Subject: Robotic MIG welding cell for small fabrication shops

Hello,

We equip small fabrication shops and want to offer them an enclosed robotic MIG welding cell with two stations: the operator loads one while the robot welds at the other. We expect to take 60 a year. One maker must answer for all of it, the robot arm included, down to spare parts for the arm's joints.

Each station takes a fixture of up to 250 kg on a base of 680 x 360 mm, located by 16 mm pins. The outer four pins are 609.6 x 304.8 mm apart. Seams lie in a space 400 mm wide, 200 mm deep and up to 200 mm above the table, over its middle. Welding is at up to 250 A with 1.2 mm wire, over two shifts, and the wire should return to within 0.5 mm of its taught place. The arm must carry 10 kg at its tool flange. A finished station has to open within 2 s.

The cell travels in one piece by lorry and fork truck. With the operator's controls folded in or taken off, it may be 2.55 m wide and 3.3 m from front to back. Our extraction hangs above it, with its lower edge 2.8 m from the floor. The truck lifts 2.5 t at a load centre of 1.5 m. Its forks are 125 x 50 mm, set 700 to 900 mm apart.

Aisles run along both sides and must stay clear, even during service. We need a way in from each side, at least 750 mm wide. Anyone shut in by mistake must get out without a key or power. People beside the cell must be screened from the arc.

There is one 400 V three-phase supply, with 16 kW for the cell, as well as compressed air at 6 bar and shielding gas.

Regards

**Design reasoning**

**Two tables or a turntable**

Two fixtures back to back on a turntable would sweep a circle of about 1.0 m (2 x √(340² + 360²)), which is narrow. But up to 500 kg would swing at each change, and the welding return would have to pass a rotating joint. The lorry's width leaves room for two fixed tables, so I use those: 760 x 410 mm each, side by side, 1,800 mm over both. A steel divider 635 mm deep stands between them.

Each top is 20 mm steel on two 100 mm square legs, 508 mm apart. With 2,500 N at mid-span it bends to 2,500 x 508 / 4 / 26,700 = 12 MPa.

**Where the arm stands**

The arm stands behind the tables on the centre line. Its links are 600 and √(640² + 200²) = 670 mm, and the shoulder lies 150 mm out from the waist, so the wrist centre reaches 1,420 mm.

The farthest seam corner is 1,344 mm from the waist axis and 1,085 mm above the floor. With the flange pointing down and the bent torch leaning outward, the wrist centre must be at 1,595 mm. If the base stood on the deck, the shoulder would be at 550 mm and the wrist would reach only 873 mm out at that height. On a pedestal, with the base at 700 mm, it reaches 1,340 mm, and the torch adds 58 mm. That is enough.

**Closing two openings side by side**

The openings are 795 mm wide with 270 mm between them. A door sliding sideways would cover the neighbour or stick out past the lorry's width. A rigid lifting door with 1,015 mm of travel would rise to about 2.87 m, into the extraction. A cloth curtain on a 100 mm roller fits in a header whose top is at 2,520 mm.

Zips behind lips in the guides hold the cloth's edges. The bar's sliders are 130 mm tall so that it can't be lifted far at one end. Shut, the soft edge laps the sill by 25 mm, and a contact strip in it reverses the drive.

At the sides, hinged leaves would sweep a metre of aisle. Leaves hung on tracks slide forward along the wall instead. They end 145 mm above the deck, so each has a bent steel skirt that passes outside its keeper and ends 8 mm above the deck. The skirt goes on after the keeper. A red lever inside each frees its locking tongue by a plain spindle.

**Six joints: what they need and what they get**

A bought arm would be quicker to offer, but the customer wants one maker for the joints too. I make links and servo housings, and buy reducers, bearings, brakes, encoders and frameless motors.

- Waist: 4 N m x 125 x 0.75 = 375 N m. The motor holds no weight up; it only accelerates the arm.
- Shoulder: 4 x 159 x 0.78 = 496 N m. I estimate links of 17, 28 and 11 kg and 14 kg for wrist and tool, at 0.3, 0.6, 0.94 and 1.33 m. Held straight out, they need about 500 N m. There is no margin here.
- Elbow: 2.6 x 126 x 0.75 = 246 N m, against about 140.
- Wrist roll: 0.48 x 80 x 0.7 = 27 N m, rated at 26. 10 kg at 0.22 m from its axis needs 22.
- Wrist bend: 0.48 x 80 x 0.6 = 23 N m. 10 kg at the flange, 0.1 m from the axis, needs 10. At 0.22 m it needs 22, and the wrist's own weight is still to be added.
- Wrist twist: limited to 10 N m to spare its mitre gears, so 10 kg may sit 0.1 m aside.

The shoulder is also the fastest motor: 225°/s x 159 / 6 = 5,960 rpm, just under its 6,000.

The lower arm is held to the shoulder reducer by nine M10 screws at 38 mm radius. At 45 kN each and a friction of 0.15 they hold 2,300 N m, against a peak of 1,250. A screw head would press on the aluminium at 45,000 / 106 = 425 MPa, more than it bears, so a 5 mm ring of hard wear steel lies between.

Crossed-roller bearings carry the last two axes, as one ring takes tilt and thrust in little length. Steel stops limit the first three joints.

**Keeping hose and cables out of the work**

A torch hose outside the forearm would catch on the divider and fixtures. It runs through the hollow forearm and wrist to a rotary union, so roll and twist don't wind it up. The price is a tight bend at the far end of the wrist's travel: I estimate 42 mm, where such a hose wants 80. The hose is a wearing part, but the controller must still stop the wrist where the bend reaches 80 mm; whether every seam can then be welded is to be worked out.

The other cables rise through the waist, inside a tube of 62 mm bore. They twist freely over 800 mm, which is 170 / 0.8 = 212° a metre at the ends.

The torch stands on a phenolic mount, and its aluminium body is insulated from the brass conductor inside. The neck comes off with one nut and is clocked by a pin. A reamer behind the arm, on the left, cleans the nozzle without the operator.

**Making sixty a year**

Links are sand cast: the patterns suit this volume, and cores give the hollow sections. Base and turret are iron, where mass does little harm. Lower arm, elbow and forearm are aluminium A356, as the shoulder has to hold them. Castings mostly get 1.5° of draft and 3 mm of stock on machined faces.

Front and side walls, leaf skirts, cabinet and brackets are laser-cut and bent sheet. Side walls are 3 mm steel, folded at the front into their own corner posts. Door guides and the frames of leaves and rear wall are sawn from aluminium extrusions.

The skid is welded from rectangular tube with a 10 mm deck. Its fork tubes double as pockets, 150 x 80 mm inside and 790 mm apart. The pedestal's top is faced after welding, so the arm's seat is flat.

Wrist parts are milled or turned from solid, and the bearing seats on the shafts are ground. Encoder caps are sintered nylon, which needs no mould.

**Power and stopping**

One cabinet feeds everything. The worst load is welding while the other curtain moves: 11.1 kVA for the source, 3.5 for the arm, 0.9 for one door and 0.1 for controls, 15.6 kVA in all.

Stop buttons at stations and leaves, leaf locks and curtain switches go to a safety controller on two channels. The arm's own ranges exceed the cell, and straight up the torch would reach about 2.9 m. Safety zones must therefore keep it inside the walls, below the extraction, and out of any station that is open.

**Assembly and service**

The skid comes first, with pedestal and tables. Servos are built on the bench, then the arm is built from its base outward. Walls, rear wall, curtains and leaves follow, then the rear deck and wiring. The hood goes on last. At 24 kg, two people can lift it off to reach the rollers. Under the extraction it has 280 mm to rise and needs 249 to pass the head beam, so this is to be tried out.

A hand hole in the pedestal reaches the cable clamp. The waist servo lifts out with its pinion and bearing. Encoder batteries are changed behind a lid on the arm's base.

**Check against the brief**

Three changes named below are not yet in the model: it still has the operator's screen that stands out into the aisle, its button boxes can swing out there too, and it has no skirt under the rear wall.

- Fixtures: met. The table is larger than the base, and the 16 mm holes include the four at 609.6 x 304.8 mm. The leg plates lie partly under these four, so their pins may reach only 20 mm down.
- 250 kg a station: met, at 12 MPa in the table top. The deck is loaded more: under an outer leg it spans 510 mm between tubes, and sees about 1,250 x 510 / 4 / 5,170 = 31 MPa. Even with the whole load on one leg that is 62, against a yield of 235.
- Seam space: within reach with the torch leaning outward, but whether the hose's bend allows every seam is to be worked out. Other torch angles at the far corners are to be tested.
- 10 kg at the flange: within the wrist's limits above. At full reach the shoulder is at its rating, and over it if the load's centre lies beyond the flange, so this is to be tested. With 10 kg the controller must stop the arm short of that; with the torch leaning outward, the seams need the wrist only 1,344 - 58 - 150 = 1,136 mm out from the shoulder, of the 1,270 it can reach.
- 250 A with 1.2 mm wire: source, hose and union are rated 350 A, and spool and contact tip suit the wire. Hose and neck temperatures over two shifts are to be tested.
- Wire within 0.5 mm: to be tested. The last gear pair alone gives 0.05 / 28.8 x 58 = 0.1 mm.
- Opening in 2 s: 1,015 mm at 1.6 m/s takes 0.64 s, which leaves over a second for ramps. Met.
- Width: met, 2,414 mm of 2,550 over the leaf handles, with the button boxes swung across the front and the screen taken off.
- Front to back: met, 2,975 mm of 3,300.
- Height: met, 2,523 mm over the hood's screws, under the extraction's 2,800.
- Fork truck: the forks fit. Mass is estimated at 1.9 t. The deck's middle is 1.41 m from its rear edge, but the true load centre is to be weighed.
- Way in: met. The open leaves leave about 850 mm, of 750 needed.
- Aisles: missed at both front corners. The leaves stay along the walls, but the operator's screen stands at least 0.4 m out from the side wall wherever it is swung. It must move to the front, on an arm whose stops keep it within the cell's width; how much of the left opening it covers there is to be worked out. The button boxes can swing 0.1 m past the leaf handles, and need stops that prevent it. For service, the cabinet's door opens to the rear.
- Escape: met by the inside lever, which needs neither key nor power.
- 16 kW: met, at 15.6 kVA. That counts the source at its full 11.1, while the arc takes 250 A x 26.5 V = 6.6 kW.
- Air and gas: to be tested. A reamer rated for 6 bar would leave nothing for the pressure drop in filter, valves and hose. This one works from 4 bar, so they may take 6 - 4 = 2 bar. What they take while it runs is to be measured. The gas goes to a valve in the wire feeder.
- Arc screening: missed under the rear wall, to be tested elsewhere. Windows have tinted panes with a welding film behind, and skirts close the leaves down to 8 mm above the deck. But a strip 145 mm high stays open under the rear wall, and the top is open for extraction. Scattered light, and how far a hand can reach in below, must both be checked. A sheet skirt must close the strip almost to the deck; its openings for the cables that cross there are to be worked out.
- One maker: met for building the complete arm, but open for spares. Those for its joints include bought units, whose supply must be agreed with their makers before release.

design.py (build123d, millimetres) builds the pieces and their assembly, and ends with product, the parts list, where each made piece names the folder of its shop programs. Its other words: bodies: what moves as one, the first standing still; joins: how the copies of a body hold; joints: a tree, each at 0 in the pose drawn; stops: copies that meet at the end of a range; couples: gears, screws, belts and cables; cables: drawn only; order: each copy with the way it comes from, and how far; show: about six seconds of the product at work; slings: cloth or cord fast to two bodies; carries: the load of its use; yearly: how many are made in a year; spec: the ratings, loads, sizes and flows of such a product; drives: what moves each axis; tools: tool points with their payload; harnesses: wires and cables with their ends, holds and runs, cut to length; tolerances: datums, sizes and fits that matter, by piece. Part 1 of 8:

FILE: design.py
"""Enclosed two-station MIG welding cell: skid, walls, two roll-up doors, two sliding leaves and a six-axis hollow-wrist arm."""

import math
from bisect import bisect
from collections import defaultdict
from contextlib import contextmanager
from functools import cache, wraps
from itertools import accumulate
from types import SimpleNamespace as Sizes

from build123d import *


X, Y, Z, ORIGIN = Vector(1, 0, 0), Vector(0, 1, 0), Vector(0, 0, 1), Vector(0, 0, 0)
SIDES = {"right": 1, "left": -1}
PITCH = {2.5: 0.45, 3: 0.5, 4: 0.7, 5: 0.8, 6: 1, 8: 1.25, 10: 1.5, 12: 1.75, 16: 2}
CLEARANCE = {2.5: 2.9, 3: 3.4, 4: 4.5, 5: 5.5, 6: 6.6, 8: 9, 10: 11, 16: 17.5}
PRESS, BEARING_FIT, SLIP, BOND = 0.08, 0.006, 0.02, 0.04  # on the diameter: a shrink fit, a ground bearing seat, a keyed hub or close seat, retaining compound
DRAFT, STOCK, LEAD_IN, GLAND_DEPTH = 1.5, 3, 0.6, 0.8  # an O-ring's gland is 0.8 cords deep
O_RINGS = {14: (15, 1.5), 18: (19, 1.5), 30: (32, 1.5), 60: (62, 2), 106: (108, 2), 124: (125, 1.5), 128: (130, 2)}  # round each seat: bore and cord
CLINCH = {5: (6.4, 8.7, 2), 6: (8.7, 11, 4)}  # self-clinching nuts: hole, body, height
KEYS = {"Large": (5, 20, 3), "Small": (2, 6, 1.2), "Medium": (2, 10, 1.2), "Long": (2, 14, 1.2)}  # DIN 6885 A: side, length, depth in the shaft

# Skid
DECK, DECK_T, DECK_HALF, DECK_FRONT, DECK_REAR, EAR_X = 100, 10, 1155, -85, 2730, 960
TUBE_W, TUBE_H, TUBE_WALL, SIDE_TUBE_X, FORK_X, FORK_FRONT = 160, DECK - DECK_T, 5, 1065, 395, 90
TUBE_FRONT, TUBE_REAR = DECK_FRONT + 10, DECK_REAR - 10
CROSS_W, CROSS_WALL, CROSS_Y = 50, 4, (150, 1188, 1472, 2670)  # two carry the pedestal
DECK_PORTS, DECK_PORT_D = ((1008, 960), (1060, 2012)), 25  # each station's cables pass under the doorway in the side tube
TREAD_X, TREAD_Y, TREAD_L, TREAD_H = 270, 1210, 1140, 18
TREAD_BOLTS = [(a * 43, b * (TREAD_L / 2 - 170)) for a in (1, -1) for b in (1, -1)]

# Pedestal, tables, reamer
ARM_Y, ARM_Z, PEDESTAL_T, PEDESTAL_FOOT, PEDESTAL_TOP, COLUMN, COLUMN_WALL = 1330, 700, 20, 420, 310, 200, 8
PEDESTAL_BOLTS = [(a * u, b * v) for u, v in ((175, 110), (110, 175)) for a in (1, -1) for b in (1, -1)]
TABLE_X, TABLE_Y, TABLE_Z, TABLE_W, TABLE_D, TABLE_T, GRID = 520, 295, 885, 760, 410, 20, 50.8
LEG, LEG_WALL, LEG_X, LEG_PLATE_T, LEG_BOLT, EARTH_EDGE = 100, 4, 5 * GRID, 10, 2.5 * GRID, 12
PEDESTAL_DOWELS, LEG_DOWEL, FACING, ISLAND, ISLAND_HOLE = ((175, 50), (-175, 50)), 90, 1, 160, 60
LOOP_SLOT = (-42, 42, -62, 90, 20)  # the arm's cables hang through the pedestal's top, in a loop that takes J1's twist
LOOP_CLAMP, LOOP_BAR, LOOP_HOLE_Z = Vector(16, -16, 140), (30, 8), 310  # from the column's foot
REAMER_X, REAMER_Y, REAMER_Z = -450, 1720, 640

# Front and side walls
SHEET, HALF, SIDE_D, SILL, WALL_TOP, POST, FLANGE, POST_SEAM = 3, 1080, 1040, 868, 2195, 60, 55, 280
BEND, POST_X = 2 * SHEET, HALF - 32
WINDOW_Y, WINDOW_Z, WINDOW_R, GASKET, GASKET_T = (140, 885), (1047, 2060), 70, 18, 4
PANE_LAP, PANE_T = 7, 5
SIDE_FOOT_Y, FRONT_FOOT_X, FOOT_Y, PANEL_BOLT_Z = (200, 600, 990), (250, 900), 32, (340, 800)
CENTRE_POST, DIVIDER_D, DIVIDER_TOP, DIVIDER_FEET = 125, 638, 2150, ((26, 220), (26, 560))
UPRIGHT, UPRIGHT_WALL, UPRIGHT_Y, UPRIGHT_Z, PAD_T = 25, 2, (80, 985), (620, 2120), 12
UPRIGHT_X, UPRIGHT_BOLT_Z, FLANGE_HOLE_Z = HALF - SHEET - PAD_T - UPRIGHT / 2, (660, 920, 1205, 1490, 1730, 2050), (950, 1235, 1520, 1760)
FILM_T, FILM_Z, TIE_Z, EYELET_IN, EYELET, FILM_HEM, SCALLOP = 0.5, (912, 2130), [*range(950, 2100, 150), 2100], 46, (8, 9, 16), 14, 7
CREASES = (5, -4, 7, -3, 6, -5, 4)  # how far the film bellies between one pair of ties and the next
FILM_Y, EYELET_HALF, TRUNK_Y = sum(UPRIGHT_Y) / 2, (UPRIGHT_Y[1] - UPRIGHT_Y[0]) / 2 - EYELET_IN, 1016

# Roll-up doors
GUIDE_W, GUIDE_D, GUIDE_IN, GUIDE_OUT, GUIDE_FOOT, GUIDE_BOLT = 130, 115, 5, 1060, 830, 20
GUIDE_MID, GUIDE_BOLT_Z, STATION_X = (GUIDE_FOOT + WALL_TOP) / 2, (-600, 0, 600), (GUIDE_IN + GUIDE_OUT) / 2
OPENING, SLOT_Y, SLOT_W, SLOT_D = GUIDE_OUT - GUIDE_IN - 2 * GUIDE_W, -45, 10, 30
SLOT_LIPS, LIP_GAP, ZIP = (14, 16.5), 1.5, (6, 3)  # the zip on each edge of the cloth runs behind two lips, so it can't be pushed out
LAMP_Y, LAMP_Z, LAMP_PORT_Y, SWITCH_IN, SWITCH_Z, CLIP_Z = -82, 1795, -30, 10.5, 968, 1030
HOOD_HALF, HOOD_Y, HOOD_TOP, HOOD_T, HOOD_NOTCH, HOOD_BOLT_X = 1118, (-245, 260), 2520, 3, (55, 2268), (-900, -300, 300, 900)
BEAM_HALF, BEAM_D, BEAM_BOLT_Y, LIGHT_AT = 1085, 140, (85, 120), (512, -165)
ROLLER_Y, ROLLER_Z, ROLLER_D, ROLLER_WALL, ROLLER_L, ROLLER_SHAFT, DISC_D, DISC_T = -101.5, 2350, 100, 2, 846, 20, 124, 5  # inside the header
ROLLER_NECK_D, ROLLER_NECK_L = 80, 38  # each zip winds on a neck, and reaches the cloth's 113 only with its last turn
PLATE_X, PLATE_T, PLATE_BOLT, UNIT_BOLT, GEARBOX, GEARBOX_BOLT = 465, 6, (438, 50), 45, 74, 40
CURTAIN_T, CURTAIN_W, WIND, HALF_TURNS, MEAN_LAYER, DOOR_TRAVEL = 1, 840, 1.2, 11, 110, 1015  # shut, the soft edge laps the sill by 25
DOOR_SHUT = round(360 * DOOR_TRAVEL / (math.pi * MEAN_LAYER))
BAR_TOP, BAR_H, BAR_T, EDGE_H, SLIDER_T, SLIDER_H, MAGNET_X, MAGNET_D = 2021, 65, 30, 98, 8, 130, 33.5, 10
HEM, HEM_BOLT_X = 12, range(-375, 376, 150)
BOARD_X, BOARD_Z, STATION_BOARD, BATTERY_BOARD, BOARD_T, SPACER = 640, 2370, (120, 80), (80, 64), 1.6, 8
STATION_BOX, STATION_WALL, STATION_LID = (146, 222, 50), 4, 5
STATION_LUGS, STATION_SCREWS = ([(a * u, b * v) for a in (1, -1) for b in (1, -1)] for u, v in ((80, 80), (66, 104)))
STATION_PORTS = {reference: (Vector(u, end * STATION_BOX[1] / 2, 20), Y * end, kind) for reference, u, end, kind in (
    ("J1", 0, 1, "Trunk"), ("J2", -33, -1, "Cable"), ("J3", -6, -1, "Fine"), ("J4", 21, -1, "Fine"), ("J5", 48, -1, "Fine"))}
GLANDS = {"Fine": (12, 1, 4.6), "Cable": (12, 1, 7), "Trunk": (16, 1.5, 8.5)}  # thread, pitch, bore
CELL_HOLDERS = ((-26, -2), (-26, -21))  # their plus pins on the battery board
STOP_NETS, BATTERY_PINS, SENSE_PINS = ["TEST_A", "STOP_A", "TEST_B", "STOP_B"], ["VBAT", "BAT_0V"], ["BAT_SENSE", "BAT_0V"]
STATION_PINS = {"J1": ["+24V", "GND", *STOP_NETS, "SHUT_A", "SHUT_B", "START", "QUEUED", "READY", "LIGHT"],
                "J2": ["+24V_OUT", "GND", *STOP_NETS, "START", "QUEUED_LOW"],
                "J3": ["+24V_OUT", "SHUT_A", "GND", "SHUT_B"], "J4": ["+24V_OUT", "READY_LOW"], "J5": ["+24V_OUT", "LIGHT_LOW"]}

# Sliding leaves and rear wall
PROFILE, GROOVE_D, LEAF_X, LEAF_Y, LEAF_W, LEAF_Z, LEAF_TRAVEL = 45, 12.5, 1112.5, 975, 1000, (245, 2160), 880
LEAF_OPEN = {"right": 0, "left": 735}
MID_Z = sum(LEAF_Z) / 2
RAIL_Z = (LEAF_Z[0] + PROFILE / 2, LEAF_Z[1] - PROFILE / 2)
CORE_Z = (RAIL_Z[0], MID_Z - PROFILE / 2, MID_Z + PROFILE / 2, RAIL_Z[1])
BAY_H = MID_Z - LEAF_Z[0] - 2 * PROFILE
WALL_Y, WALL_W, WALL_FOOT_X, TIE_PLATE_T, INFILL_T, INFILL_PLAY = 1985, 2 * LEAF_X - PROFILE, LEAF_X - 120, 4, 6, 2
TRACK_Y, TRACK_Z, TRACK_RIB, HANGER_Y, TROLLEY_Y, TROLLEY_L = 60, (2186, 2228), 9, (210, 1000), (100, 900), 70
BUFFER_Y = (LEAF_Y - LEAF_TRAVEL + TROLLEY_Y[0] - 50, LEAF_Y + TROLLEY_Y[1] + 50)
KEEPER_Y, KEEPER_Z, KEEPER_T, LOCK_Z, LOCK_BOLT_Z, GATE_Z, GATE_H, GATE_BOLT_Z = 1010, (150, 185), 5, 1090, (-35, 35), 1435, 260, (-115, 60)
HANDLE_PLATE_Z, HANDLE_PLATE_BOLTS, ESCAPE_OUT, ESCAPE_LEVER = (1148, 1258), (1160, 1245), 64, 105  # the lever passes inside the side wall's flange
TONGUE = (14, 26, 58, 10)  # its two faces, reach and half height
RAIL_PLATE_X, RAIL_PLATE_BOLTS = -665, ((0, PROFILE / 2), (0, -PROFILE / 2))
SKIRT_OUT, SKIRT_TOP, SKIRT_GAP, SKIRT_BOLT_Z = 15, 340, 8, (303, 328)  # how far it stands off the leaf, to pass the keeper; its gap over the deck

# Screen and button boxes
HINGE_AT, SCREEN_TURN, SCREEN_RANGE, STOP_R = (-1116, 38), 31, (-60, 15), 22
SCREEN_BOX, SCREEN_X, SCREEN_Z, BOX_T, LIP = (412, 228, 350), -343, 1485, 2, 24
ARM_BAR_Z, HINGE_H, WASHER_T, CONDUIT_AT, CONDUIT_Z, CONDUIT_OUT = 150, 330, 1.6, (-75, -135), 590, (34, 26)
ARM_BAR_T, HINGE_BOLT_Z, STOP_PIN = 12, 145, 8
PIVOT_AT, BUTTON_TURN, BUTTON_BOX, BUTTON_WALL, BUTTON_X, BUTTON_ARM_T = (1009, -151), 48, (210, 85, 75), 4, 185, 8
BUTTON_SWING, BUTTON_PORT = (-130.5, 63.6), Vector(-BUTTON_BOX[0] / 2, 0, 18)  # either way, until the arm meets the door guide
BUTTONS = {"Emergency stop": -67, "Pilot lamp": -8, "Start button": 52}
BRACKET_T, BRACKET_BOLT_Z, GLAND_Z = 4, (755, 795), 700

# Rear deck
CABINET, CABINET_X, CABINET_Y = (750, 280, 1956), 705, 2320
CABINET_FEET = [(a * 305, y) for a in (1, -1) for y in (-210, -70)]
DOOR_HALF, DOOR_FACE, DOOR_SEAL, DOOR_SWING, CABINET_FLANGE = (374, 974), 16, (14, 16), 90, 30
KNUCKLE, HINGE_LEAF, HINGE_HOLES, LATCH_X, LATCH_TURN, SWITCH_SHAFT = 7, 4, (48, 44, 18), 327, 90, 8
DOOR_AXIS = Vector(-CABINET[0] / 2 - KNUCKLE, DOOR_FACE + KNUCKLE, 0)
MODULES = {"Main switch": (-160, 1700, 200, 110, 90), "Power supply": (150, 1700, 60, 125, 115), "Safety controller": (0, 700, 300, 110, 110),
           "Door drive": (0, 1200, 60, 170, 150)}  # x, z, width, height, depth
MODULE_LUG, DRIVE_X, UNIT_X, UNIT_Y, UNIT_FEET = 22, (240, -240), -425, (2200, 2575), 305
SPOOL_AT, SPOOL_FEET = (180, 2555), 70
EARTH_X, EARTH_Y, EARTH_Z, ARM_EARTH = 20, -160, (1640, 230), (150, 1620)  # studs on the deck and on the cabinet's walls
JAMB_EARTH, DOOR_EARTH = (BOX_T - CABINET[0] / 2, -100, 170), (-290, DOOR_FACE - BOX_T, 330)
PENDANT_AT, PENDANT_LEAD, HOOK_AT, RECEIVER_AT = (2140, 1480), Vector(25, 50, 0), (2230, 1230), (2075, 800)  # on the cabinet's left side
RISER_Y, RISER_Z, VENT_Z, LUG_BOLTS, CRADLE_LUG = (2250, 2200), (850, 1400), (-760, 760), [Vector(0, y, 45) for y in (-20, 20)], 120
# The air set, as the air flows: dump valve, filter regulator, down the pipe, ball valve, water trap, soft-start valve. Each unit's y and z:
AIR_UNITS = {"Dump valve": (2105, 1140), "Regulator": (2205, 1140), "Water trap": (2270, 402), "Start valve": (2105, 402)}
AIR_OUT, AIR_BOLTS, AIR_PORT, HOSE_PORT = 68, [Vector(0, y, 0) for y in (-36, 36)], 26, Vector(20, 0, -24)
PIPE_D, PIPE_WALL, PIPE_Z, PIPE_SOCKET, G38 = 18, 1.5, (522, 1108), 18, (16.66, 1.337, 9)  # the ports are G3/8: diameter, pitch, length

# Arm. Its own frame has x forward, y to its left and z up.
SHOULDER, LOWER_ARM, ELBOW_RISE, FOREARM, WRIST = Vector(150, 0, 450), 600, 200, 640, 100
POSE = {"J1": 0, "J2": -41, "J3": -23, "J4": 0, "J5": -90, "J6": 0}
RANGE = {"J1": (-170, 170), "J2": (-90, 160), "J3": (-85, 195), "J4": (-190, 190), "J5": (-140, 140), "J6": (-270, 270)}
BASE, BASE_BOLT, BASE_FLANGE, BASE_H, BASE_PAD, PORT_Z, PORT_D, PORT_BOLT = 283, 125, 22, 217, -124, 125, 100, 52
WAIST_SEAL, WAIST_CONDUIT, SCREEN_GLAND = (70, 85, 8), (40, 53), 50  # the conduit's bore and outside
WAIST_BUNDLE, WIRE_CONDUIT, ARCH_FOOT = 36, 10, Vector(-104, 8, 505)  # the big conduit starts upright behind the waist servo
J1 = Sizes(d=222, h=59, carrier=170, bore=72, carrier_r=62, case_r=99, gear=154, motor=Vector(0, 92, 335), angles=(46, 135, 165, 195, 225, 255, 282, 308))
J2 = Sizes(d=159, spigot=128, flange=22, length=34, case_r=73, case_m=6, out_r=38, out_m=10, out_l=40, face=-50, motor=8, hub=60, recess=50, floor=18,
           stop_r=100, stop_bolts=(220, 268), unswept=(90 - RANGE["J2"][0], 450 - RANGE["J2"][1]))
J3 = Sizes(d=133, spigot=106, flange=17, length=28, case_r=61, case_m=5, out_r=32, out_m=8, out_l=35, face=-72, motor=3, hub=50, recess=42, floor=16,
           stop_r=87, stop_bolts=(18, 52), unswept=(-90 - RANGE["J3"][0], 270 - RANGE["J3"][1]))
J4 = Sizes(d=152, spigot=124, rear=60, front=135, out=152, bore=48, case_r=69, out_r=40, gear=120, centres=72,
           angles=[45 * k - 22.5 for k in range(6)], cowl=(45, 135))
DOG, DOG_D, DOG_GAP, STOP_T, OVERTRAVEL = 12, 18, 14, 10, 1.5  # an M12 head meets a steel stop 1.5 degrees past each end of J1 to J3
WAIST_DOG_R, WAIST_STOP_BOLTS = STOP_T / 2 - BASE_PAD, [Vector(BASE_PAD, y, BASE_H - 13) for y in (-42, 42)]
CLAMP_RING_T = 5  # hard rings spread the preload of the output screws over the cast hubs
HUB_COVER_Y, HUB_COVER_D, HUB_COVER_BOLT, EYE_AT = -135, 119, 55, Vector(172, -8, 537)
GEAR_BEARINGS = {"J1": (85, 110, 13), "J4": (55, 72, 9)}
TURRET_Z, RECESS, HUB_PILOT, CASE_SCREWS, OUTPUT_SCREWS = BASE_H + J1.h, 30, 40, 16, 9
WAIST_SEAL_Z, TURRET_TOP, STOOL_H, STOOL_FLANGE, STOOL_NECK = TURRET_Z + 34, J1.motor.Z + 6, 40, 12, 96
STEADY, STEADY_Z, STEADY_FLOAT = (25, 42, 9), TURRET_Z + 24, 1  # a 6905 carries the long waist pinion just above its teeth
ARM_ROWS = [(-74, -138, -87, -74, 74, 6, 0), (20, -140, -87, -73, 73, 6, 0), (130, -158, -96, -61, 61, 6, 0), (300, -182, -120, -52, 52, 6, 0),
            (450, -176, -116, -49, 49, 6, 0), (540, -161, -104, -53, 53, 6, 0), (585, -156, -103, -57, 57, 6, 0), (657, -155, -103, -57, 57, 6, 0)]
ARM_ROOM = [(62, -138, -97, -62, 62, 4.5, 0), (130, -150, -104, -53, 53, 4.5, 0), (300, -175, -127, -45, 45, 4.5, 0), (450, -169, -123, -42, 42, 4.5, 0),
            (546, -153, -112, -45, 45, 4.5, 0)]
ARM_CLAMPS = ((285, -183), (430, -179))  # each opposite a core window
ELBOW_SIDE, ELBOW_PAD, ELBOW_INLET, ELBOW_OUTLET, GROMMET = 77, 76, (100, 70), (30, 76), 36
ELBOW_COVER_BOLTS, FEEDER_FEET = ((64, -57), (98, -57), (64, 38), (140, 36)), ((-35, -55), (5, -55))
FEEDER_Z, FEEDER_X, FEEDER_T, FEEDER_BOLTS, FEEDER_CLAMP = 162, (-205, -30), 5, ((-110, 25), (-185, 25)), Vector(-120, -35, 120)
FEEDER_RELIEF = (25, 12)  # the depth of both cut-outs in the bracket's web, and the radius in their corners
# The forearm's eight-sided stations: x, half height, and for its right and its left flank the place and half height
FOREARM_ROWS = [(147, 54, -58, 34, 45, 25), (225, 67, -100, 50, 45, 25), (335, 67, -124, 60, 45, 25)]
FOREARM_ROOM = [(170, 48, -59, 32, 36, 22), (227, 58, -91, 45, 36, 22), (335, 58, -107, 45, 36, 22)]
LEFT_BEVEL, ROOM_END = 0.8, 362  # the left bevels' run over their rise; where the motor bay's floor begins
BEAM_IN, BEAM_RIM, MOUTH_X, MOUTH_R, BAY_X, BAY_R, BAY_FLOOR, GEAR_FLOOR, MOTOR_PLATE = -51, -118, 360, 40, 350, 51, -61, -72, (554, 584)
WRIST_MOTORS = {"J5": Vector(MOTOR_PLATE[0], -88.5, -25), "J6": Vector(MOTOR_PLATE[0], -92, 25)}
FOREARM_FLAT, BRIDGE_X, BRIDGE_Y = 66, (339, 436), -83
COVER_BOLTS = [(x, s * 56) for x in (365, 455, 545, 635) for s in (1, -1)] + [(FOREARM + 56, 0)]
WRIST_FACE, WRIST_INNER, WRIST_R, WRIST_PILOT, WRIST_D, WRIST_X, CAP_R, TOOL_R = -48, -18, 30, 7, 94, (52, 72), 40, 27
J5_RING = Sizes(bore=35, d=95, w=15, inner_r=22.5, outer_r=41.5, sunk=4.4, angles=range(0, 360, 45))  # RU66: 8 x M4 on 45, 8 x 4.5 on 83
WRIST_BOSS, WRIST_RELIEF = 59, 0.8  # the housing bears on the RU66's inner ring alone, and clears its flush outer ring
END_PLAY = 1  # between a wrist servo's shaft and its hypoid pinion, at the tip and at the shoulder
HYPOID_BEARING, SHIM_T, PINION_NUT, RETAINER_T, SEAL_REBATE, SEAL_SQUEEZE = (12, 32, 10), 0.5, 4, 3, 2.5, 0.5
PLATE_BOLTS, PLATE_DOWELS = [(MOTOR_PLATE[0] + x, z) for x in (6, 22) for z in (-38, 38)], [(MOTOR_PLATE[0] + 14, z) for z in (-44, 44)]
RETAINER_BOLTS, RING_DOWEL_R, CAP_DOWELS, REAR_SEAL = [(y, z) for y in (-79, -103) for z in (-43, 0, 43)], 14.25, (110, 250), (35, 42, 4)
MODULE, PINION_TEETH, GEAR_TEETH, TEETH_X, BACKLASH = 0.6, 18, 96, (60, 70), 0.025  # off each gear: the centres may close by 0.069
GEAR_FIT, SEAL_TRACK = 0.03, REAR_SEAL[0] - 0.04  # the spindle gear is pressed on cold, and passes the seal's track without touching it
SIDE_SHAFT_Y, PINION_SEAT, HOB_RELIEF = -MODULE * (PINION_TEETH + GEAR_TEETH) / 2, (46, 52), (9, 54, TEETH_X[0])
STUB, MITRE_KEY, RING_KEY, RING_END = 7, 10, 57, 73.5
HOSE_D, HOSE_END, SWIVEL_X, SWIVEL_END, HOSE_GUIDE_R, HOSE_GUIDE_BOLTS, HOSE_GUIDE_T = 16, 104, 134, 180, 37, (-20, 20), 5
NECK_START, NECK_RUN, NECK_R, NECK_ANGLE, NECK_END, NECK_D, NECK_WALL, NECK_SLEEVE = 240, 110, 80, 22, 65, 16, 3, 18
BODY_END, TORCH_END, FERRULE_END, BODY_BOLT_R, BODY_PLUG_Z = 250, 280, 284, 36, 196
SWIVEL_M, SWIVEL_THREAD, NECK_PILOT, COLLAR, INDEX_R, NUT_M, NUT_PITCH, NUT = 14, 10, 18, (264, 270), 14.3, 36, 1.5, (253, 275)
NOZZLE_M, NOZZLE_PITCH, NOZZLE_THREAD, INSERT_D, MICA_END = 14, 1, 12, 19, 22

# Servos, along their own z from the mounting face
LARGE = Sizes(name="Large", side=100, notch=17, bolt=6, bolt_at=41.5, bolt_l=25, tie=4, tie_at=(43, 22), tie_l=20, pilot=(60, 6), flange=14, spigot=17,
              seal=(30, 7), front=(17, 40, 12), rear=(15, 32, 9), stator=(80, 46, 24, 82), plate=(82, 88, 102), end=135, brake=(78, 132), stack_r=33,
              stack_l=40, encoder=(50, 154), cap=(76, 140, 182), shaft=(16, 38, 20, 14, 8), key=-23, brake_key=117, leads=(34, 10), wire="AWG18", amps=7,
              end_key="Large", spring=(1.5, 0.35), series="Large", shorter=0)
# The elbow's servo is a large one with a shorter stack, and its cap covers the brake too.
MEDIUM = Sizes(**vars(LARGE) | dict(name="Medium", shorter=16, stator=(80, 46, 24, 66), plate=(82, 72, 86), end=88, brake=(78, 116), encoder=(50, 138),
                                    cap=(68, 88, 164), brake_key=101, amps=4.6))
CAP_SIDE = [(21, 58, 8), (38, 27, 10), (38, -27, 10), (24, -54, 10), (24, -70, 6)]  # half of the large cap, with the socket's hood at its foot
SMALL = Sizes(name="Small", side=48, notch=9, bolt=3, bolt_at=19.5, bolt_l=14, tie=2.5, tie_at=(20.5, 10.5), tie_l=10, pilot=(30, 4), flange=8, spigot=10,
              seal=(14, 4), front=(8, 16, 5), rear=(6, 13, 5), stator=(38, 22, 13, 56), plate=(39, 59, 67), end=88, brake=(37, 85), stack_r=15.5,
              stack_l=25, encoder=(24, 96), cap=(31, 40, 118), shaft=(7, 18, 10, 5.5, 4), key=-11.5, brake_key=77, leads=(15.5, 5), wire="AWG26", amps=1.4,
              end_key="Medium", spring=(0.8, 0.15), series="Small", shorter=0)
SOCKET_M, SOCKET_OUT, STACK_BOLTS, DRAW_BOLT_Z = 16, 12, (55, 235), -48

# Sockets of the bought units: the plug, its place on the unit, and the way that it comes out
SOCKETS = {
    "Main switch": {"feed": ("screw", (-50, 50, 55), Z), "supply": ("pluggable 5.08 3", (60, 50, 55), Z), "welder": ("screw", (-65, 65, -55), -Z),
                    "robot": ("screw", (-10, 65, -55), -Z), "left drive": ("pluggable 5.08 3", (35, 65, -55), -Z),
                    "right drive": ("pluggable 5.08 3", (75, 65, -55), -Z), "earth": ("screw", (100, 45, 0), X)},
    "Power supply": {"mains": ("pluggable 5.08 3", (0, 60, 62.5), Z), "24 V": ("pluggable 5.08 2", (0, 60, -62.5), -Z)},
    "Safety controller": {"24 V": ("pluggable 5.08 2", (0, 60, 55), Z),
                          "right drive": ("pluggable 3.81 6", (110, 60, 55), Z), "left drive": ("pluggable 3.81 6", (-110, 60, 55), Z),
                          "right station": ("pluggable 3.81 12", (60, 60, -55), -Z), "right lock": ("pluggable 3.81 5", (120, 60, -55), -Z),
                          "left station": ("pluggable 3.81 12", (-50, 85, -55), -Z), "left lock": ("pluggable 3.81 5", (-110, 85, -55), -Z),
                          "screen": ("pluggable 3.81 8", (-50, 40, -55), -Z), "screen bus": ("RJ45", (-110, 40, -55), -Z),
                          "right gate": ("pluggable 3.81 8", (120, 95, -55), -Z), "left gate": ("pluggable 3.81 8", (5, 95, -55), -Z),
                          "edges": ("pluggable 3.81 6", (-150, 25, -25), -X), "robot": ("pluggable 3.81 8", (-150, 60, -25), -X),
                          "robot bus": ("RJ45", (-150, 60, 25), -X)},
    "Door drive": {"mains": ("pluggable 5.08 3", (0, 80, 85), Z), "motor": ("M17 12", (0, 115, -85), -Z), "control": ("pluggable 3.81 6", (0, 55, -85), -Z)},
    "Door motor": {"drive": ("M17 12", (2, 235, 0), -X)},
    "Leaf interlock": {"lock": ("M12 5", (20, 0, -65), -Z)},
    "Gate box": {"gate": ("M12 8", (20, 0, -GATE_H / 2), -Z)},
    "Edge receiver": {"edges": ("M12 8", (18, 0, -60), -Z)},
    "Touch panel": {"24 V": ("pluggable 3.81 2", (-100, -50, -48), -Z), "bus": ("RJ45", (-60, -50, -48), -Z), "service": ("RJ45", (-20, 0, -48), -Z)},
    "Data port": {"service": ("RJ45", (0, 0, -20), -Z)},
    "Arm controller": {"arm": ("heavy-duty 72", (275, 70, 90), X), "reamer": ("M12 8", (275, -110, 90), X), "pendant": ("M17 12", (275, -110, 200), X),
                       "mains": ("M23 6", (275, -20, 330), X), "stops": ("M17 12", (275, -45, 460), X), "bus": ("RJ45", (275, 5, 460), X),
                       "welder": ("M12 5", (275, 120, 420), X)},
    "Welding source": {"plus 1": ("ferrule", (275, -120, 170), X), "plus 2": ("ferrule", (275, -95, 170), X), "feeder": ("M17 12", (275, -50, 190), X),
                       "right return": ("screw", (275, -30, 50), X), "left return": ("screw", (275, -100, 50), X),
                       "mains": ("M23 6", (275, -90, 330), X), "robot": ("M12 5", (275, -70, 420), X)},
    "Wire feeder": {"weld 1": ("ferrule", (-42, -54, 275), -Z), "weld 2": ("ferrule", (-42, -74, 275), -Z), "control": ("M17 12", (-64, -62, 275), -Z),
                    "gas": ("fitting", (-86, -54, 275), -Z), "wire": ("fitting", (FEEDER_X[0], 0, ELBOW_RISE), -X)},
    "Wire spool": {"wire": ("fitting", (0, -170, 60), -Y)},
    "Torch reamer": {"control": ("M12 8", (62.5, 25, 90), X), "air": ("fitting", (62.5, -25, 90), X)},
}

# Materials and finishes
S235, S355, DC01, C45 = "mild steel S235", "structural steel S355", "steel DC01", "steel C45"
GEAR_STEEL, WEAR_STEEL = "alloy steel 42CrMo4", "wear steel 450 HB"
AL6061, AL6063, AL5052, A356 = "aluminium 6061-T6", "aluminium 6063-T6", "aluminium 5052-H32", "aluminium A356"
CREAM, CHARCOAL, LIGHT_GREY, GREY, SLATE = "#d3d0a2 paint", "#30373a paint", "#c6c8d8 paint", "#86949c paint", "#47596b paint"
YELLOW, RED, BLACK, BLUE, SILVER = "#f5d20a paint", "#b3121f paint", "#15171a paint", "#0a3fc8 plastic", "#c0c1cf paint"


# ---------------------------------------------------------------- The parts list

PIECES, FEATURES = {}, []


def listed(entry):
    """Enters make_side_tube as "Side tube" in the parts list. The piece is built once, and keeps the table of its holes and turned profiles."""
    def enter(make):
        folder = make.__name__.removeprefix("make_")
        PIECES[folder.replace("_", " ").capitalize()] = entry if "bought" in entry else {"folder": folder, **entry}

        @wraps(make)
        @cache
        def build():
            first = len(FEATURES)
            part = make()
            build.features = FEATURES[first:]
            return part
        build.entry = entry
        return build
    return enter


def made(material, finish, **more):
    return listed({"material": material, "finish": finish, **more})


def bought(name, finish=None, grams=None, threads=None, **more):
    given = {"bought": name, "finish": finish, "grams": grams, "threads": threads, **more}
    return listed({key: value for key, value in given.items() if value})


def threads_at(points, way, m, depth, male=False, pitch=None):
    """A bought unit's threads, from each point against way."""
    return [{"male": male, "d": m, "pitch": pitch or PITCH[m], "from": Vector(p), "to": Vector(p) - way * depth} for p in points]


# ---------------------------------------------------------------- Features. Each works on the piece that is being built.

CUT, KEEP = Mode.SUBTRACT, Mode.INTERSECT


def outline(corners):
    """A sketch through corners (u, v) or (u, v, radius)."""
    points, ends = [Vector(c[0], c[1]) for c in corners], []
    for k, corner in enumerate(corners):
        p, radius = points[k], corner[2] if len(corner) > 2 else 0
        back, on = (points[k - 1] - p).normalized(), (points[(k + 1) % len(points)] - p).normalized()
        half = math.radians(back.get_angle(on)) / 2
        reach = radius / math.tan(half)
        ends.append((p + back * reach, p + (back + on).normalized() * (radius / math.sin(half) - radius) if radius else None, p + on * reach))
    with BuildSketch() as sketch:
        with BuildLine():
            for (_, _, last), (start, middle, end) in zip(ends[-1:] + ends, ends):
                if (start - last).length > 1e-6:
                    Line(last, start)
                if middle is not None:
                    ThreePointArc(start, middle, end)
        make_face()
    face = sketch.face()
    return face if face.normal_at().Z > 0 else -face


def rect(u0, u1, v0, v1, radius=0):
    return [(u0, v0, radius), (u1, v0, radius), (u1, v1, radius), (u0, v1, radius)]


def centred(width, height, radius=0):
    return rect(-width / 2, width / 2, -height / 2, height / 2, radius)


def prism(axis, corners, start, end, mode=Mode.ADD):
    """Extrudes an outline along X (drawn in y, z), Y (in x, z) or Z (in x, y)."""
    plane = {"X": Plane.YZ.offset(start), "Y": Plane.XZ.offset(-end), "Z": Plane.XY.offset(start)}[axis]
    return extrude(plane * outline(corners), end - start, dir=plane.z_dir, mode=mode)


def block(x0, x1, y0, y1, z0, z1, mode=Mode.ADD):
    with Locations((x0, y0, z0)):
        Box(x1 - x0, y1 - y0, z1 - z0, align=Align.MIN, mode=mode)


def drafted(corners, y0, y1, edge=0, mode=Mode.ADD):
    """A cast block, drawn in x, z on the parting y = 0, that tapers to both sides and has its outer edges rounded."""
    with BuildPart() as lump:
        extrude(Plane.XZ * outline(corners), -y0, taper=DRAFT)
        extrude(Plane.XZ * outline(corners), -y1, taper=DRAFT)
        if edge:
            ends = lump.faces().sort_by(Axis.Y)
            fillet(ends[0].edges() + (ends[-1].edges() if y1 > 3 * edge else []), edge)
    add(lump.part, mode=mode)


def folded(axis, path, t, start, end, inside=1):
    """Bent sheet: path is one face, and the metal lies to its left. inside is the bend radius in thicknesses."""
    points, r = [Vector(p) for p in path], inside * t
    lefts = [Z.cross(b - a).normalized() for a, b in zip(points, points[1:])]
    near, far = [], []
    for p, before, after in zip(points, lefts[:1] + lefts, lefts + lefts[-1:]):
        turn, q = before.cross(after).Z, p + (before + after) * (t / (1 + before.dot(after)))
        radii = (0, 0) if abs(turn) < 1e-6 else (r + t, r) if turn > 0 else (r, r + t)
        near.append((p.X, p.Y, radii[0]))
        far.append((q.X, q.Y, radii[1]))
    prism(axis, near + far[::-1], start, end)


def rod(points, way, d, length, mode=Mode.ADD):
    """A cylinder from each point along way."""
    with Locations(*[Plane(Vector(p), z_dir=way) for p in points]):
        Cylinder(d / 2, length, align=(Align.CENTER, Align.CENTER, Align.MIN), mode=mode)


def spun(profile, at=ORIGIN, way=Z, mode=Mode.ADD):
    """Revolves a profile of (radius, height) about way."""
    revolve(Plane(Vector(at), z_dir=way).location * (Plane.XZ * outline(profile)), Axis(Vector(at), way), mode=mode)


def turned(start, steps, bores=(), edge=0.4):
    """A turned body along z from start. steps and bores list (diameter, the z at which it ends); every outer corner gets a lead-in of edge."""
    def side(rows, out):
        radii, heights, points = [d / 2 for d, _ in rows], [start] + [z for _, z in rows], []
        for k, r in enumerate(radii):
            drops = [out * (r - radii[j]) if 0 <= j < len(radii) else edge for j in (k - 1, k + 1)]
            low, high = (max(drop, 0) if drop < 2 * edge else edge for drop in drops)
            points += [(r - out * low, heights[k]), (r, heights[k] + low), (r, heights[k + 1] - high), (r - out * high, heights[k + 1])]
        return [p for k, p in enumerate(points) if not k or math.dist(p, points[k - 1]) > 1e-6]
    lathed(side(steps, 1), side(bores, -1))


def lathed(outside, inside):
    FEATURES.append(Sizes(kind="profile", outside=outside, inside=inside))
    spun(outside + (inside[::-1] or [(0, outside[-1][1]), (0, outside[0][1])]))


def hole(kind, points, way, d, depth, **more):
    """Holes that open toward way."""
    FEATURES.extend(Sizes(kind=kind, at=Vector(p), way=way, d=d, depth=depth, **more) for p in points)
    rod(points, -way, d, depth, CUT)


def drill(points, way, d, depth):
    hole("drill", points, way, d, depth)


def clear(points, way, m, depth):
    drill(points, way, CLEARANCE[m], depth)


def counterbore(points, way, d, depth):
    hole("flat", points, way, d, depth)


def ream(points, way, d, depth, blind=False):
    hole("ream", points, way, d, depth)
    if blind:
        rod(points, -way, d - 0.1, depth + 1, CUT)


def tap(points, way, m, depth, blind=False, pitch=None):
    pitch = pitch or PITCH[m]
    hole("tap", points, way, m, depth, blind=blind, pitch=pitch)
    if blind:
        rod(points, -way, m - pitch, depth + 3 * pitch, CUT)


def seat(at, way, d, depth):
    """A bored H7 seat with its lead-in."""
    FEATURES.append(Sizes(kind="seat", at=Vector(at), way=way, d=d, depth=depth))
    spun([(0, 0), (0, -depth), (d / 2, -depth), (d / 2, -LEAD_IN), (d / 2 + LEAD_IN, 0)], at, way, CUT)


def gland(at, way, d):
    """The recess round a seat in which a flange squeezes its O-ring. Gives its depth."""
    bore, cord = O_RINGS[d]
    seat(at, way, bore + 2 * cord + 0.6, GLAND_DEPTH * cord)
    return GLAND_DEPTH * cord


def sealed_seat(at, way, d, depth):
    step = gland(at, way, d)
    seat(at - way * step, way, d, depth - step)


def nut_holes(points, way, m, depth):
    drill(points, way, CLINCH[m][0], depth)


def key_outline(size, z):
    side, length, _ = KEYS[size]
    return rect(-side / 2, side / 2, z - length / 2, z + length / 2, side / 2)


def keyway(size, d, z):
    """A closed keyway on the +x side of a shaft along z."""
    FEATURES.append(Sizes(kind="keyway", at=Vector(d / 2, 0, z), way=X, d=KEYS[size][0], depth=KEYS[size][2], corners=key_outline(size, z)))
    prism("X", key_outline(size, z), d / 2 - KEYS[size][2], d / 2 + 0.1, CUT)


def slot_top(size, d):
    side, _, depth = KEYS[size]
    return d / 2 - depth + side + 0.2


def key_slot(size, d, start, end):
    """The key's slot in a hub."""
    block(0, slot_top(size, d), -KEYS[size][0] / 2, KEYS[size][0] / 2, start, end, CUT)


def circle(at, way, r, angles):
    """Points on a bolt circle: a count, or their angles."""
    u, v = (Y, Z) if way.X else (X, Z) if way.Y else (X, Y)
    angles = [360 * (k + 0.5) / angles for k in range(angles)] if isinstance(angles, int) else angles
    return [Vector(at) + (u * math.cos(math.radians(a)) + v * math.sin(math.radians(a))) * r for a in angles]


def square(at, way, half):
    return circle(at, way, half * math.sqrt(2), 4)


def facing(at, way, x=None):
    """A place at a point, with its z along way."""
    return Plane(Vector(at), x_dir=x or (Y if way.X else X), z_dir=way).location


def sockets(unit):
    for plug, at, out in SOCKETS[unit].values():
        kind, *numbers = plug.split()
        size = (float(numbers[0]) * int(numbers[1]) + 3, 12) if kind == "pluggable" else {"RJ45": (17, 16), "screw": (50, 20), "heavy-duty": (80, 46)}.get(kind)
        if size:
            extrude(facing(at, out) * outline(centred(*size, 2)), SOCKET_OUT, dir=out)
        else:
            rod([at], out, int(kind[1:]) if numbers else 16, SOCKET_OUT)


def left_hand(build):
    """The mirror image of a right-hand piece, with its table of holes."""
    first = len(FEATURES)
    part = build()
    for feature in FEATURES[first:]:
        feature.at, feature.way = (Vector(-v.X, v.Y, v.Z) for v in (feature.at, feature.way))
    mirror(part, Plane.YZ)


def box_tube(width, height, wall, length):
    with BuildPart() as tube:
        prism("Z", centred(width, height, 2 * wall), 0, length)
        prism("Z", centred(width - 2 * wall, height - 2 * wall, wall), 0, length, CUT)
    return tube.part


def cut_teeth(teeth, start, end):
    """Involute tooth gaps, 20 degrees, about z; a gap lies on -x."""
    pitch_r, alpha = MODULE * teeth / 2, math.radians(20)
    base, root, tip = pitch_r * math.cos(alpha), pitch_r - 1.25 * MODULE, pitch_r + 1.25 * MODULE

    def flank(r, side):
        a = math.acos(min(base / r, 1))
        half = (math.pi * MODULE / 2 + BACKLASH) / (2 * pitch_r) - math.tan(alpha) + alpha + math.tan(a) - a
        return r * math.cos(half), side * r * math.sin(half)
    low = max(base, root)
    with BuildSketch() as gap:
        with BuildLine():
            for side in (1, -1):
                Spline([flank(low + (tip - low) * (k / 5) ** 1.5, side) for k in range(6)])
                if low > root:
                    Line(flank(root, side), flank(low, side))
            Line(flank(root, 1), flank(root, -1))
            Line(flank(tip, 1), flank(tip, -1))
        make_face()
    extrude([Pos(0, 0, start) * Rot(0, 0, 180 + 360 * k / teeth) * gap.face() for k in range(teeth)], end - start, dir=Z, mode=CUT)


def cross_section(x, y0, y1, z0, z1, n, mid, slope):
    """The outline across X at x: y0 to y1 wide at height mid, z0 to z1 high. n: 2 an ellipse, 6 nearly square, above and below. Both halves lean in by slope."""
    y, half, edges = (y0 + y1) / 2, (y1 - y0) / 2, []
    for high, power in zip((z1 - mid, z0 - mid), n):
        lean = min(slope * abs(high), 0.6 * half)
        turns = [k * math.pi / 400 for k in range(401)]
        rise = [abs(math.sin(t)) ** (2 / power) if 0 < k < 400 else 0 for k, t in enumerate(turns)]
        fine = [Vector(x, y + (half - lean * r) * math.copysign(abs(math.cos(t)) ** (2 / power), math.cos(t)), mid + high * r) for t, r in zip(turns, rise)]
        run = [0, *accumulate((b - a).length for a, b in zip(fine, fine[1:]))]
        spots = [(bisect(run, s := run[-1] * k / 12) - 1, s) for k in range(1, 12)]
        points = [fine[0], *(fine[i] + (fine[i + 1] - fine[i]) * ((s - run[i]) / (run[i + 1] - run[i])) for i, s in spots), fine[-1]]
        ways = [Vector(0, -lean, way * high).normalized() * (run[-1] / 12) for way in (1, -1)]
        edges.append(Edge.make_spline(points, ways, parameters=list(range(13)), scale=False))
    return Wire(edges)


def barrel_end(row, depth, about):
    """Rows that close a link's end as a barrel about "y" or "z"."""
    x, y0, y1, z0, z1, n, mid = row
    y, rows = (y0 + y1) / 2, []
    for f in (0.12, 0.2, 0.3, 0.4, 0.5, 0.6, 0.7, 0.8, 0.87, 0.93, 0.97, 0.99, 1):
        fy, fz = (1, f) if about == "y" else (f, 1 - (1 - f) ** 4 * 1.3)
        rows.append((x + depth * (1 - math.sqrt(1 - f * f)), y + (y0 - y) * fy, y + (y1 - y) * fy, mid + (z0 - mid) * fz, mid + (z1 - mid) * fz, n, mid))
    return rows


def even(rows):
    """Rows at even steps, on curves that pass through the given ones and never overshoot them."""
    flat = [(*r[:5], *(r[5] if isinstance(r[5], tuple) else (r[5], r[5])), r[6]) for r in rows]
    steps = [math.hypot(b[0] - a[0], max(abs(v - u) for u, v in zip(a[1:5], b[1:5]))) for a, b in zip(flat, flat[1:])]
    rates = [[(v - u) / h for u, v in zip(a, b)] for a, b, h in zip(flat, flat[1:], steps)]
    slopes = [rates[0], *([2 * p * q / (p + q) if p * q > 0 else 0 for p, q in zip(a, b)] for a, b in zip(rates, rates[1:])), rates[-1]]
    out, count = [], min(max(round(sum(steps) / 15), 20), 40)
    for i in range(count):
        s, k = i * sum(steps) / (count - 1), 0
        while k < len(steps) - 1 and s > steps[k]:
            s, k = s - steps[k], k + 1
        t, h = s / steps[k], steps[k]
        r = [(1 + 2 * t) * (1 - t) ** 2 * a + t * (1 - t) ** 2 * h * p + t * t * (3 - 2 * t) * b + t * t * (t - 1) * h * q
             for a, b, p, q in zip(flat[k], flat[k + 1], slopes[k], slopes[k + 1])]
        out.append((*r[:5], (r[5], r[6]), r[7]))
    return out


def flowing(rows, start=None, end=None):
    """A smooth, drafted solid along X through rows (x, y0, y1, z0, z1, n, mid). start and end are barrels: (radius, "y" or "z")."""
    first = barrel_end(rows[0], *start) if start else rows[:1]
    last = barrel_end(rows[-1], -end[0], end[1])[::-1] if end else rows[-1:]
    rows = even(first + rows[1:-1] + last)
    near = [(rows[max(k - 1, 0)], rows[min(k + 1, len(rows) - 1)]) for k in range(len(rows))]
    steep = [min(math.hypot(1, max(abs(b[1] - a[1]), abs(b[2] - a[2])) / (b[0] - a[0])), 4) for a, b in near]
    return Solid.make_loft([cross_section(*r, math.tan(math.radians(DRAFT)) * s) for r, s in zip(rows, steep)])


# ---------------------------------------------------------------- Skid, pedestal and tables


@made(S235, CHARCOAL)
def make_side_tube():
    with BuildPart() as tube:
        prism("Y", rect(-TUBE_W / 2, TUBE_W / 2, 0, TUBE_H, 2 * TUBE_WALL), TUBE_FRONT, TUBE_REAR)
        prism("Y", rect(TUBE_WALL - TUBE_W / 2, TUBE_W / 2 - TUBE_WALL, TUBE_WALL, TUBE_H - TUBE_WALL, TUBE_WALL), TUBE_FRONT, TUBE_REAR, CUT)
        for z, way in ((TUBE_H, Z), (0, -Z)):  # turned over, it serves on the other side; the lower holes drain it
            drill([(x - SIDE_TUBE_X, y, z) for x, y in DECK_PORTS], way, DECK_PORT_D, TUBE_WALL)
    return tube.part


@made(S235, CHARCOAL)
def make_fork_tube():
    return box_tube(TUBE_W, TUBE_H, TUBE_WALL, TUBE_REAR - FORK_FRONT)


@made(S235, CHARCOAL)
def make_outer_cross_member():
    return box_tube(CROSS_W, TUBE_H, CROSS_WALL, SIDE_TUBE_X - FORK_X - TUBE_W)


@made(S235, CHARCOAL)
def make_inner_cross_member():
    return box_tube(CROSS_W, TUBE_H, CROSS_WALL, 2 * FORK_X - TUBE_W)

@made(S235, CHARCOAL)
def make_deck_plate():
    """One half of the deck; turned over, it is the other."""
    m8 = [*((POST_X, y) for y in (FOOT_Y, *SIDE_FOOT_Y)), *((x, FOOT_Y) for x in FRONT_FOOT_X), *DIVIDER_FEET, (WALL_FOOT_X, WALL_Y - 40),
          *((CABINET_X + x, CABINET_Y + y) for x, y in CABINET_FEET), *((-UNIT_X + a * UNIT_FEET, y) for a in (1, -1) for y in UNIT_Y),
          *((SPOOL_AT[0] + a * SPOOL_FEET, SPOOL_AT[1]) for a in (1, -1)), *((-REAMER_X, REAMER_Y + b * LEG_BOLT) for b in (1, -1)),
           *((TABLE_X + a * LEG_X, TABLE_Y + b * LEG_BOLT) for a in (1, -1) for b in (1, -1))]
    with BuildPart() as deck:
        prism("Z", [(0, 0), (EAR_X, 0, 5), (EAR_X, DECK_FRONT, 5), (DECK_HALF, DECK_FRONT, 5), (DECK_HALF, DECK_REAR, 5), (0, DECK_REAR)], -DECK_T / 2, DECK_T / 2)
        tap([(x, y, DECK_T / 2) for x, y in m8], Z, 8, DECK_T)
        tap([(x, ARM_Y + y, DECK_T / 2) for x, y in PEDESTAL_BOLTS if x > 0], Z, 10, DECK_T)
        tap([(TREAD_X + x, TREAD_Y + y, DECK_T / 2) for x, y in TREAD_BOLTS], Z, 6, DECK_T)
        ream([(x, ARM_Y + y, DECK_T / 2) for x, y in PEDESTAL_DOWELS if x > 0], Z, 8, DECK_T)
        ream([(TABLE_X + a * LEG_X, TABLE_Y + LEG_DOWEL, DECK_T / 2) for a in (1, -1)], Z, 8, DECK_T)
        drill([(x, y, DECK_T / 2) for x, y in DECK_PORTS], Z, DECK_PORT_D, DECK_T)
    return deck.part


@made(DC01, CHARCOAL)
def make_tread_cover():
    side = [(54, 0), (32, 0), (32 - TREAD_H, TREAD_H)]
    with BuildPart() as cover:  # a ramp over the weld return
        folded("Y", [(-x, z) for x, z in side] + side[::-1], BOX_T, -TREAD_L / 2, TREAD_L / 2)
        clear([(x, y, 0) for x, y in TREAD_BOLTS], -Z, 6, BOX_T)
    return cover.part


@made(S235, CHARCOAL)
def make_pedestal_foot():
    with BuildPart() as foot:
        prism("Z", centred(PEDESTAL_FOOT, PEDESTAL_FOOT, 30), 0, PEDESTAL_T)
        clear([(x, y, PEDESTAL_T) for x, y in PEDESTAL_BOLTS], Z, 10, PEDESTAL_T)
        drill([Z * PEDESTAL_T], Z, 80, PEDESTAL_T)
        ream([(x, y, PEDESTAL_T) for x, y in PEDESTAL_DOWELS], Z, 8, PEDESTAL_T)
    return foot.part


LOOP_HOLE, WIRE_PORT = Vector(-COLUMN / 2, 0, LOOP_HOLE_Z), Vector(40, COLUMN / 2, 36)


@made(S235, CHARCOAL)
def make_pedestal_column():
    with BuildPart() as column:
        add(box_tube(COLUMN, COLUMN, COLUMN_WALL, ARM_Z - DECK - 2 * PEDESTAL_T + FACING))
        drill([LOOP_HOLE], -X, PORT_D, COLUMN_WALL)  # a hand reaches the loop's clamp here
        tap(square(LOOP_HOLE, X, PORT_BOLT), -X, 6, COLUMN_WALL)
        drill([WIRE_PORT], Y, GROMMET, COLUMN_WALL)  # the welding wire's conduit comes in here
    return column.part


@made(S235, CHARCOAL)
def make_loop_bar():
    half, (height, t) = COLUMN / 2 - COLUMN_WALL - 0.1, LOOP_BAR
    with BuildPart() as bar:
        prism("X", centred(2 * half, height), 0, t)
        tap([Y * LOOP_CLAMP.Y], -X, 8, t)
    return bar.part


@made(DC01, CHARCOAL)
def make_column_cover():
    with BuildPart() as cover:
        prism("X", centred(2 * PORT_BOLT + 22, 2 * PORT_BOLT + 22, 10), -SHEET, 0)
        clear(square(ORIGIN, X, PORT_BOLT), X, 6, SHEET)
    return cover.part


@made(S235, CHARCOAL)
def make_pedestal_gusset():
    with BuildPart() as gusset:
        prism("Y", [(0, 0), (100, 0), (100, 20), (20, 240), (0, 240)], -LEG_PLATE_T / 2, LEG_PLATE_T / 2)
    return gusset.part


@made(S235, CHARCOAL)
def make_pedestal_top():
    """The arm's seat is faced and dowelled after welding; the middle, under the hollow base, stays raw."""
    left = PEDESTAL_T - FACING
    with BuildPart() as top:
        prism("Z", centred(PEDESTAL_TOP, PEDESTAL_TOP, 20), -left, 0)
        prism("Z", centred(ISLAND, ISLAND, 20), 0, FACING)
        prism("Z", rect(*LOOP_SLOT), -left, FACING, CUT)
        drill(square(Z * FACING, Z, ISLAND_HOLE), Z, 8, PEDESTAL_T)
        tap(square(ORIGIN, Z, BASE_BOLT), Z, 16, left)
        ream([(y, x, 0) for x, y, _ in BASE_DOWELS], Z, 8, left)
    return top.part


@made(S235, CHARCOAL)
def make_table_leg():
    return box_tube(LEG, LEG, LEG_WALL, TABLE_Z - TABLE_T - DECK - 2 * LEG_PLATE_T)


@made(S235, CHARCOAL)
def make_reamer_post():
    return box_tube(LEG, LEG, LEG_WALL, REAMER_Z - DECK - 2 * LEG_PLATE_T)


@made(S235, CHARCOAL)
def make_leg_plate():
    with BuildPart() as plate:
        prism("Z", centred(140, 310, 12), 0, LEG_PLATE_T)
        clear([Y * LEG_BOLT, Y * -LEG_BOLT], -Z, 8, LEG_PLATE_T)
        drill([ORIGIN], -Z, 20, LEG_PLATE_T)
        ream([Y * LEG_DOWEL], -Z, 8, LEG_PLATE_T)
    return plate.part


@made(S235, "zinc steel")
def make_table_plate():
    with BuildPart() as table:
        prism("Z", centred(TABLE_W, TABLE_D, 10), -TABLE_T, 0)
        ream([(i * GRID, k * GRID, 0) for i in (-6, -2, 2, 6) for k in (-3, 3)], Z, 16, TABLE_T)  # dowels of the 16 mm fixture system
        tap([(a * LEG_X, b * LEG_BOLT, 0) for a in (1, -1) for b in (1, -1)], Z, 8, TABLE_T)
        tap([(0, TABLE_D / 2 - EARTH_EDGE, 0)], Z, 10, TABLE_T)
        ream([(a * LEG_X, LEG_DOWEL, 0) for a in (1, -1)], Z, 8, TABLE_T)
    return table.part


# ---------------------------------------------------------------- Front and side walls


def window(grow):
    return rect(WINDOW_Y[0] - grow, WINDOW_Y[1] + grow, WINDOW_Z[0] - grow, WINDOW_Z[1] + grow, WINDOW_R + grow)


# The side wall's clinch nuts: their holes on its outer face, and the way out
WALL_NUTS = [([(HALF - POST, 35, z) for z in PANEL_BOLT_Z], -X), ([(POST_X, 0, z) for z in BRACKET_BOLT_Z], -Y),
             ([(POST_X, y, WALL_TOP) for y in BEAM_BOLT_Y + HANGER_Y], Z), ([(HALF, KEEPER_Y, z) for z in KEEPER_Z], X)]
HINGE_NUTS = [Vector(-HALF, HINGE_AT[1], SCREEN_Z + end * HINGE_BOLT_Z) for end in (1, -1)]


def side_panel():
    """The side wall, folded round at the front into the corner post."""
    with BuildPart() as panel:
        folded("Z", [(HALF - POST, POST), (HALF - POST, 0), (HALF, 0), (HALF, SIDE_D), (HALF - 50, SIDE_D)], SHEET, DECK + BEND + 1, WALL_TOP - BEND - 1)
        block(HALF - POST, HALF, 0, BEND + 1, DECK, POST_SEAM + 1, CUT)
        block(HALF - POST, HALF - BEND, 0, POST, DECK, POST_SEAM + 1, CUT)
        folded("Y", [(HALF - FLANGE, DECK), (HALF, DECK), (HALF, DECK + 30)], SHEET, POST + 4, SIDE_D - BEND - 2)
        folded("Y", [(HALF, WALL_TOP - 30), (HALF, WALL_TOP), (HALF - FLANGE, WALL_TOP)], SHEET, POST + 4, SIDE_D - BEND - 2)
        prism("X", window(-GASKET), HALF - SHEET, HALF, CUT)
        clear([(POST_X, y, DECK) for y in SIDE_FOOT_Y], -Z, 8, SHEET)
        clear([(GUIDE_OUT - GUIDE_BOLT, 0, GUIDE_MID + z) for z in GUIDE_BOLT_Z], -Y, 6, SHEET)
        clear([(HALF - 40, SIDE_D, z) for z in FLANGE_HOLE_Z], Y, 8, SHEET)  # for joining a further panel
        tap([(POST_X, 0, GLAND_Z)], -Y, 12, SHEET, pitch=1)
        for points, way in WALL_NUTS:
            nut_holes(points, way, 6, SHEET)
    return panel.part


@made(DC01, CREAM)
def make_right_side_panel():
    return side_panel()


@made(DC01, CREAM)
def make_left_side_panel():
    with BuildPart() as panel:
        left_hand(side_panel)
        nut_holes(HINGE_NUTS, -X, 6, SHEET)
        drill([(-POST_X, 0, CONDUIT_Z)], -Y, 22.5, SHEET)
    return panel.part


@made(DC01, CREAM)
def make_post_foot():
    with BuildPart() as foot:
        folded("X", [(0, POST_SEAM - 1 - DECK), (0, 0), (FLANGE, 0)], SHEET, -27.5, 27.5)
        clear([Y * FOOT_Y], -Z, 8, SHEET)
    return foot.part


@made(DC01, CREAM)
def make_front_panel():
    half = HALF - POST
    with BuildPart() as panel:
        folded("X", [(POST, SILL), (0, SILL), (0, DECK), (FLANGE, DECK)], SHEET, BEND + 1 - half, half - BEND - 1)
        folded("Z", [(-half, FLANGE), (-half, 0), (half, 0), (half, FLANGE)], SHEET, DECK + BEND + 2, SILL - BEND - 2)
        for side in (1, -1):
            clear([(side * half, 35, z) for z in PANEL_BOLT_Z], X * side, 6, SHEET)
            clear([(side * x, FOOT_Y, DECK) for x in FRONT_FOOT_X], -Z, 8, SHEET)
            nut_holes([(side * 60, 0, GUIDE_FOOT - 30)], -Y, 6, SHEET)
    return panel.part


@made(DC01, CREAM)
def make_centre_post():
    with BuildPart() as post:
        folded("Z", [(-CENTRE_POST, FLANGE), (-CENTRE_POST, 0), (CENTRE_POST, 0), (CENTRE_POST, FLANGE)], SHEET, SILL, WALL_TOP)
        clear([(side * (GUIDE_IN + GUIDE_BOLT), 0, GUIDE_MID + z) for side in (1, -1) for z in GUIDE_BOLT_Z], -Y, 6, SHEET)
    return post.part


@made(DC01, "#2a6cb0 paint")
def make_divider():
    with BuildPart() as divider:
        folded("Y", [(-SHEET / 2, DIVIDER_TOP), (-SHEET / 2, DECK), (48, DECK)], SHEET, SHEET, DIVIDER_D)
        block(-5, 50, 0, POST + 2, DECK, SILL + 2, CUT)
        clear([(x, y, DECK) for x, y in DIVIDER_FEET], -Z, 8, SHEET)
    return divider.part


@made("PC", "#232a86 plastic")
def make_window_pane():
    with BuildPart() as pane:  # the guard; the film behind it filters the arc and takes the spatter
        prism("X", window(PANE_LAP), -PANE_T / 2, PANE_T / 2)
    return pane.part


@made("rubber EPDM", "black rubber")
def make_window_gasket():
    with BuildPart() as gasket:
        prism("X", window(0), -GASKET_T / 2, GASKET_T / 2)
        prism("X", window(-GASKET), -GASKET_T / 2, GASKET_T / 2, CUT)
    return gasket.part


@made(S235, CREAM)
def make_film_upright():
    with BuildPart() as upright:
        add(Pos(0, 0, UPRIGHT_Z[0]) * box_tube(UPRIGHT, UPRIGHT, UPRIGHT_WALL, UPRIGHT_Z[1] - UPRIGHT_Z[0]))
        clear([(UPRIGHT / 2, 0, z) for z in UPRIGHT_BOLT_Z], X, 6, UPRIGHT_WALL)
        drill([(-UPRIGHT / 2, 0, z) for z in UPRIGHT_BOLT_Z], -X, 12, UPRIGHT_WALL)  # the screws pass, and bear on the far wall alone
    return upright.part


@made(S235, CREAM)
def make_upright_pad():
    with BuildPart() as pad:  # keeps the upright off the wall, so that the ties pass behind it
        prism("X", centred(UPRIGHT, 30, 3), 0, PAD_T)
        tap([ORIGIN], -X, 6, PAD_T)
    return pad.part


EYELETS = [Vector(0, end * EYELET_HALF, z) for end in (-1, 1) for z in TIE_Z]


@made("fabric", "#0a26a0 plastic")
def make_arc_film():
    """Blue welding screen, laced by its eyelets between two uprights. Its edges are hollow between the eyelets."""
    middles, edge = [(a + b) / 2 for a, b in zip(TIE_Z, TIE_Z[1:-1])], EYELET_HALF + FILM_HEM
    drape = [(0, FILM_Z[0]), *(p for z, deep in zip(middles, CREASES) for p in ((0, z - 26), (deep, z), (0, z + 26))), (0, FILM_Z[1])]
    with BuildPart() as film:
        folded("Y", [(x + FILM_T / 2, z) for x, z in drape], FILM_T, -edge, edge, 40)
        for z in middles:
            for end in (1, -1):
                prism("X", [(end * (edge - deep), z + up) for deep, up in ((0, -62), (SCALLOP, -32), (SCALLOP, 32), (0, 62))], -10, 10, CUT)
        drill([p + X * (FILM_T / 2) for p in EYELETS], X, EYELET[1], FILM_T)
    return film.part
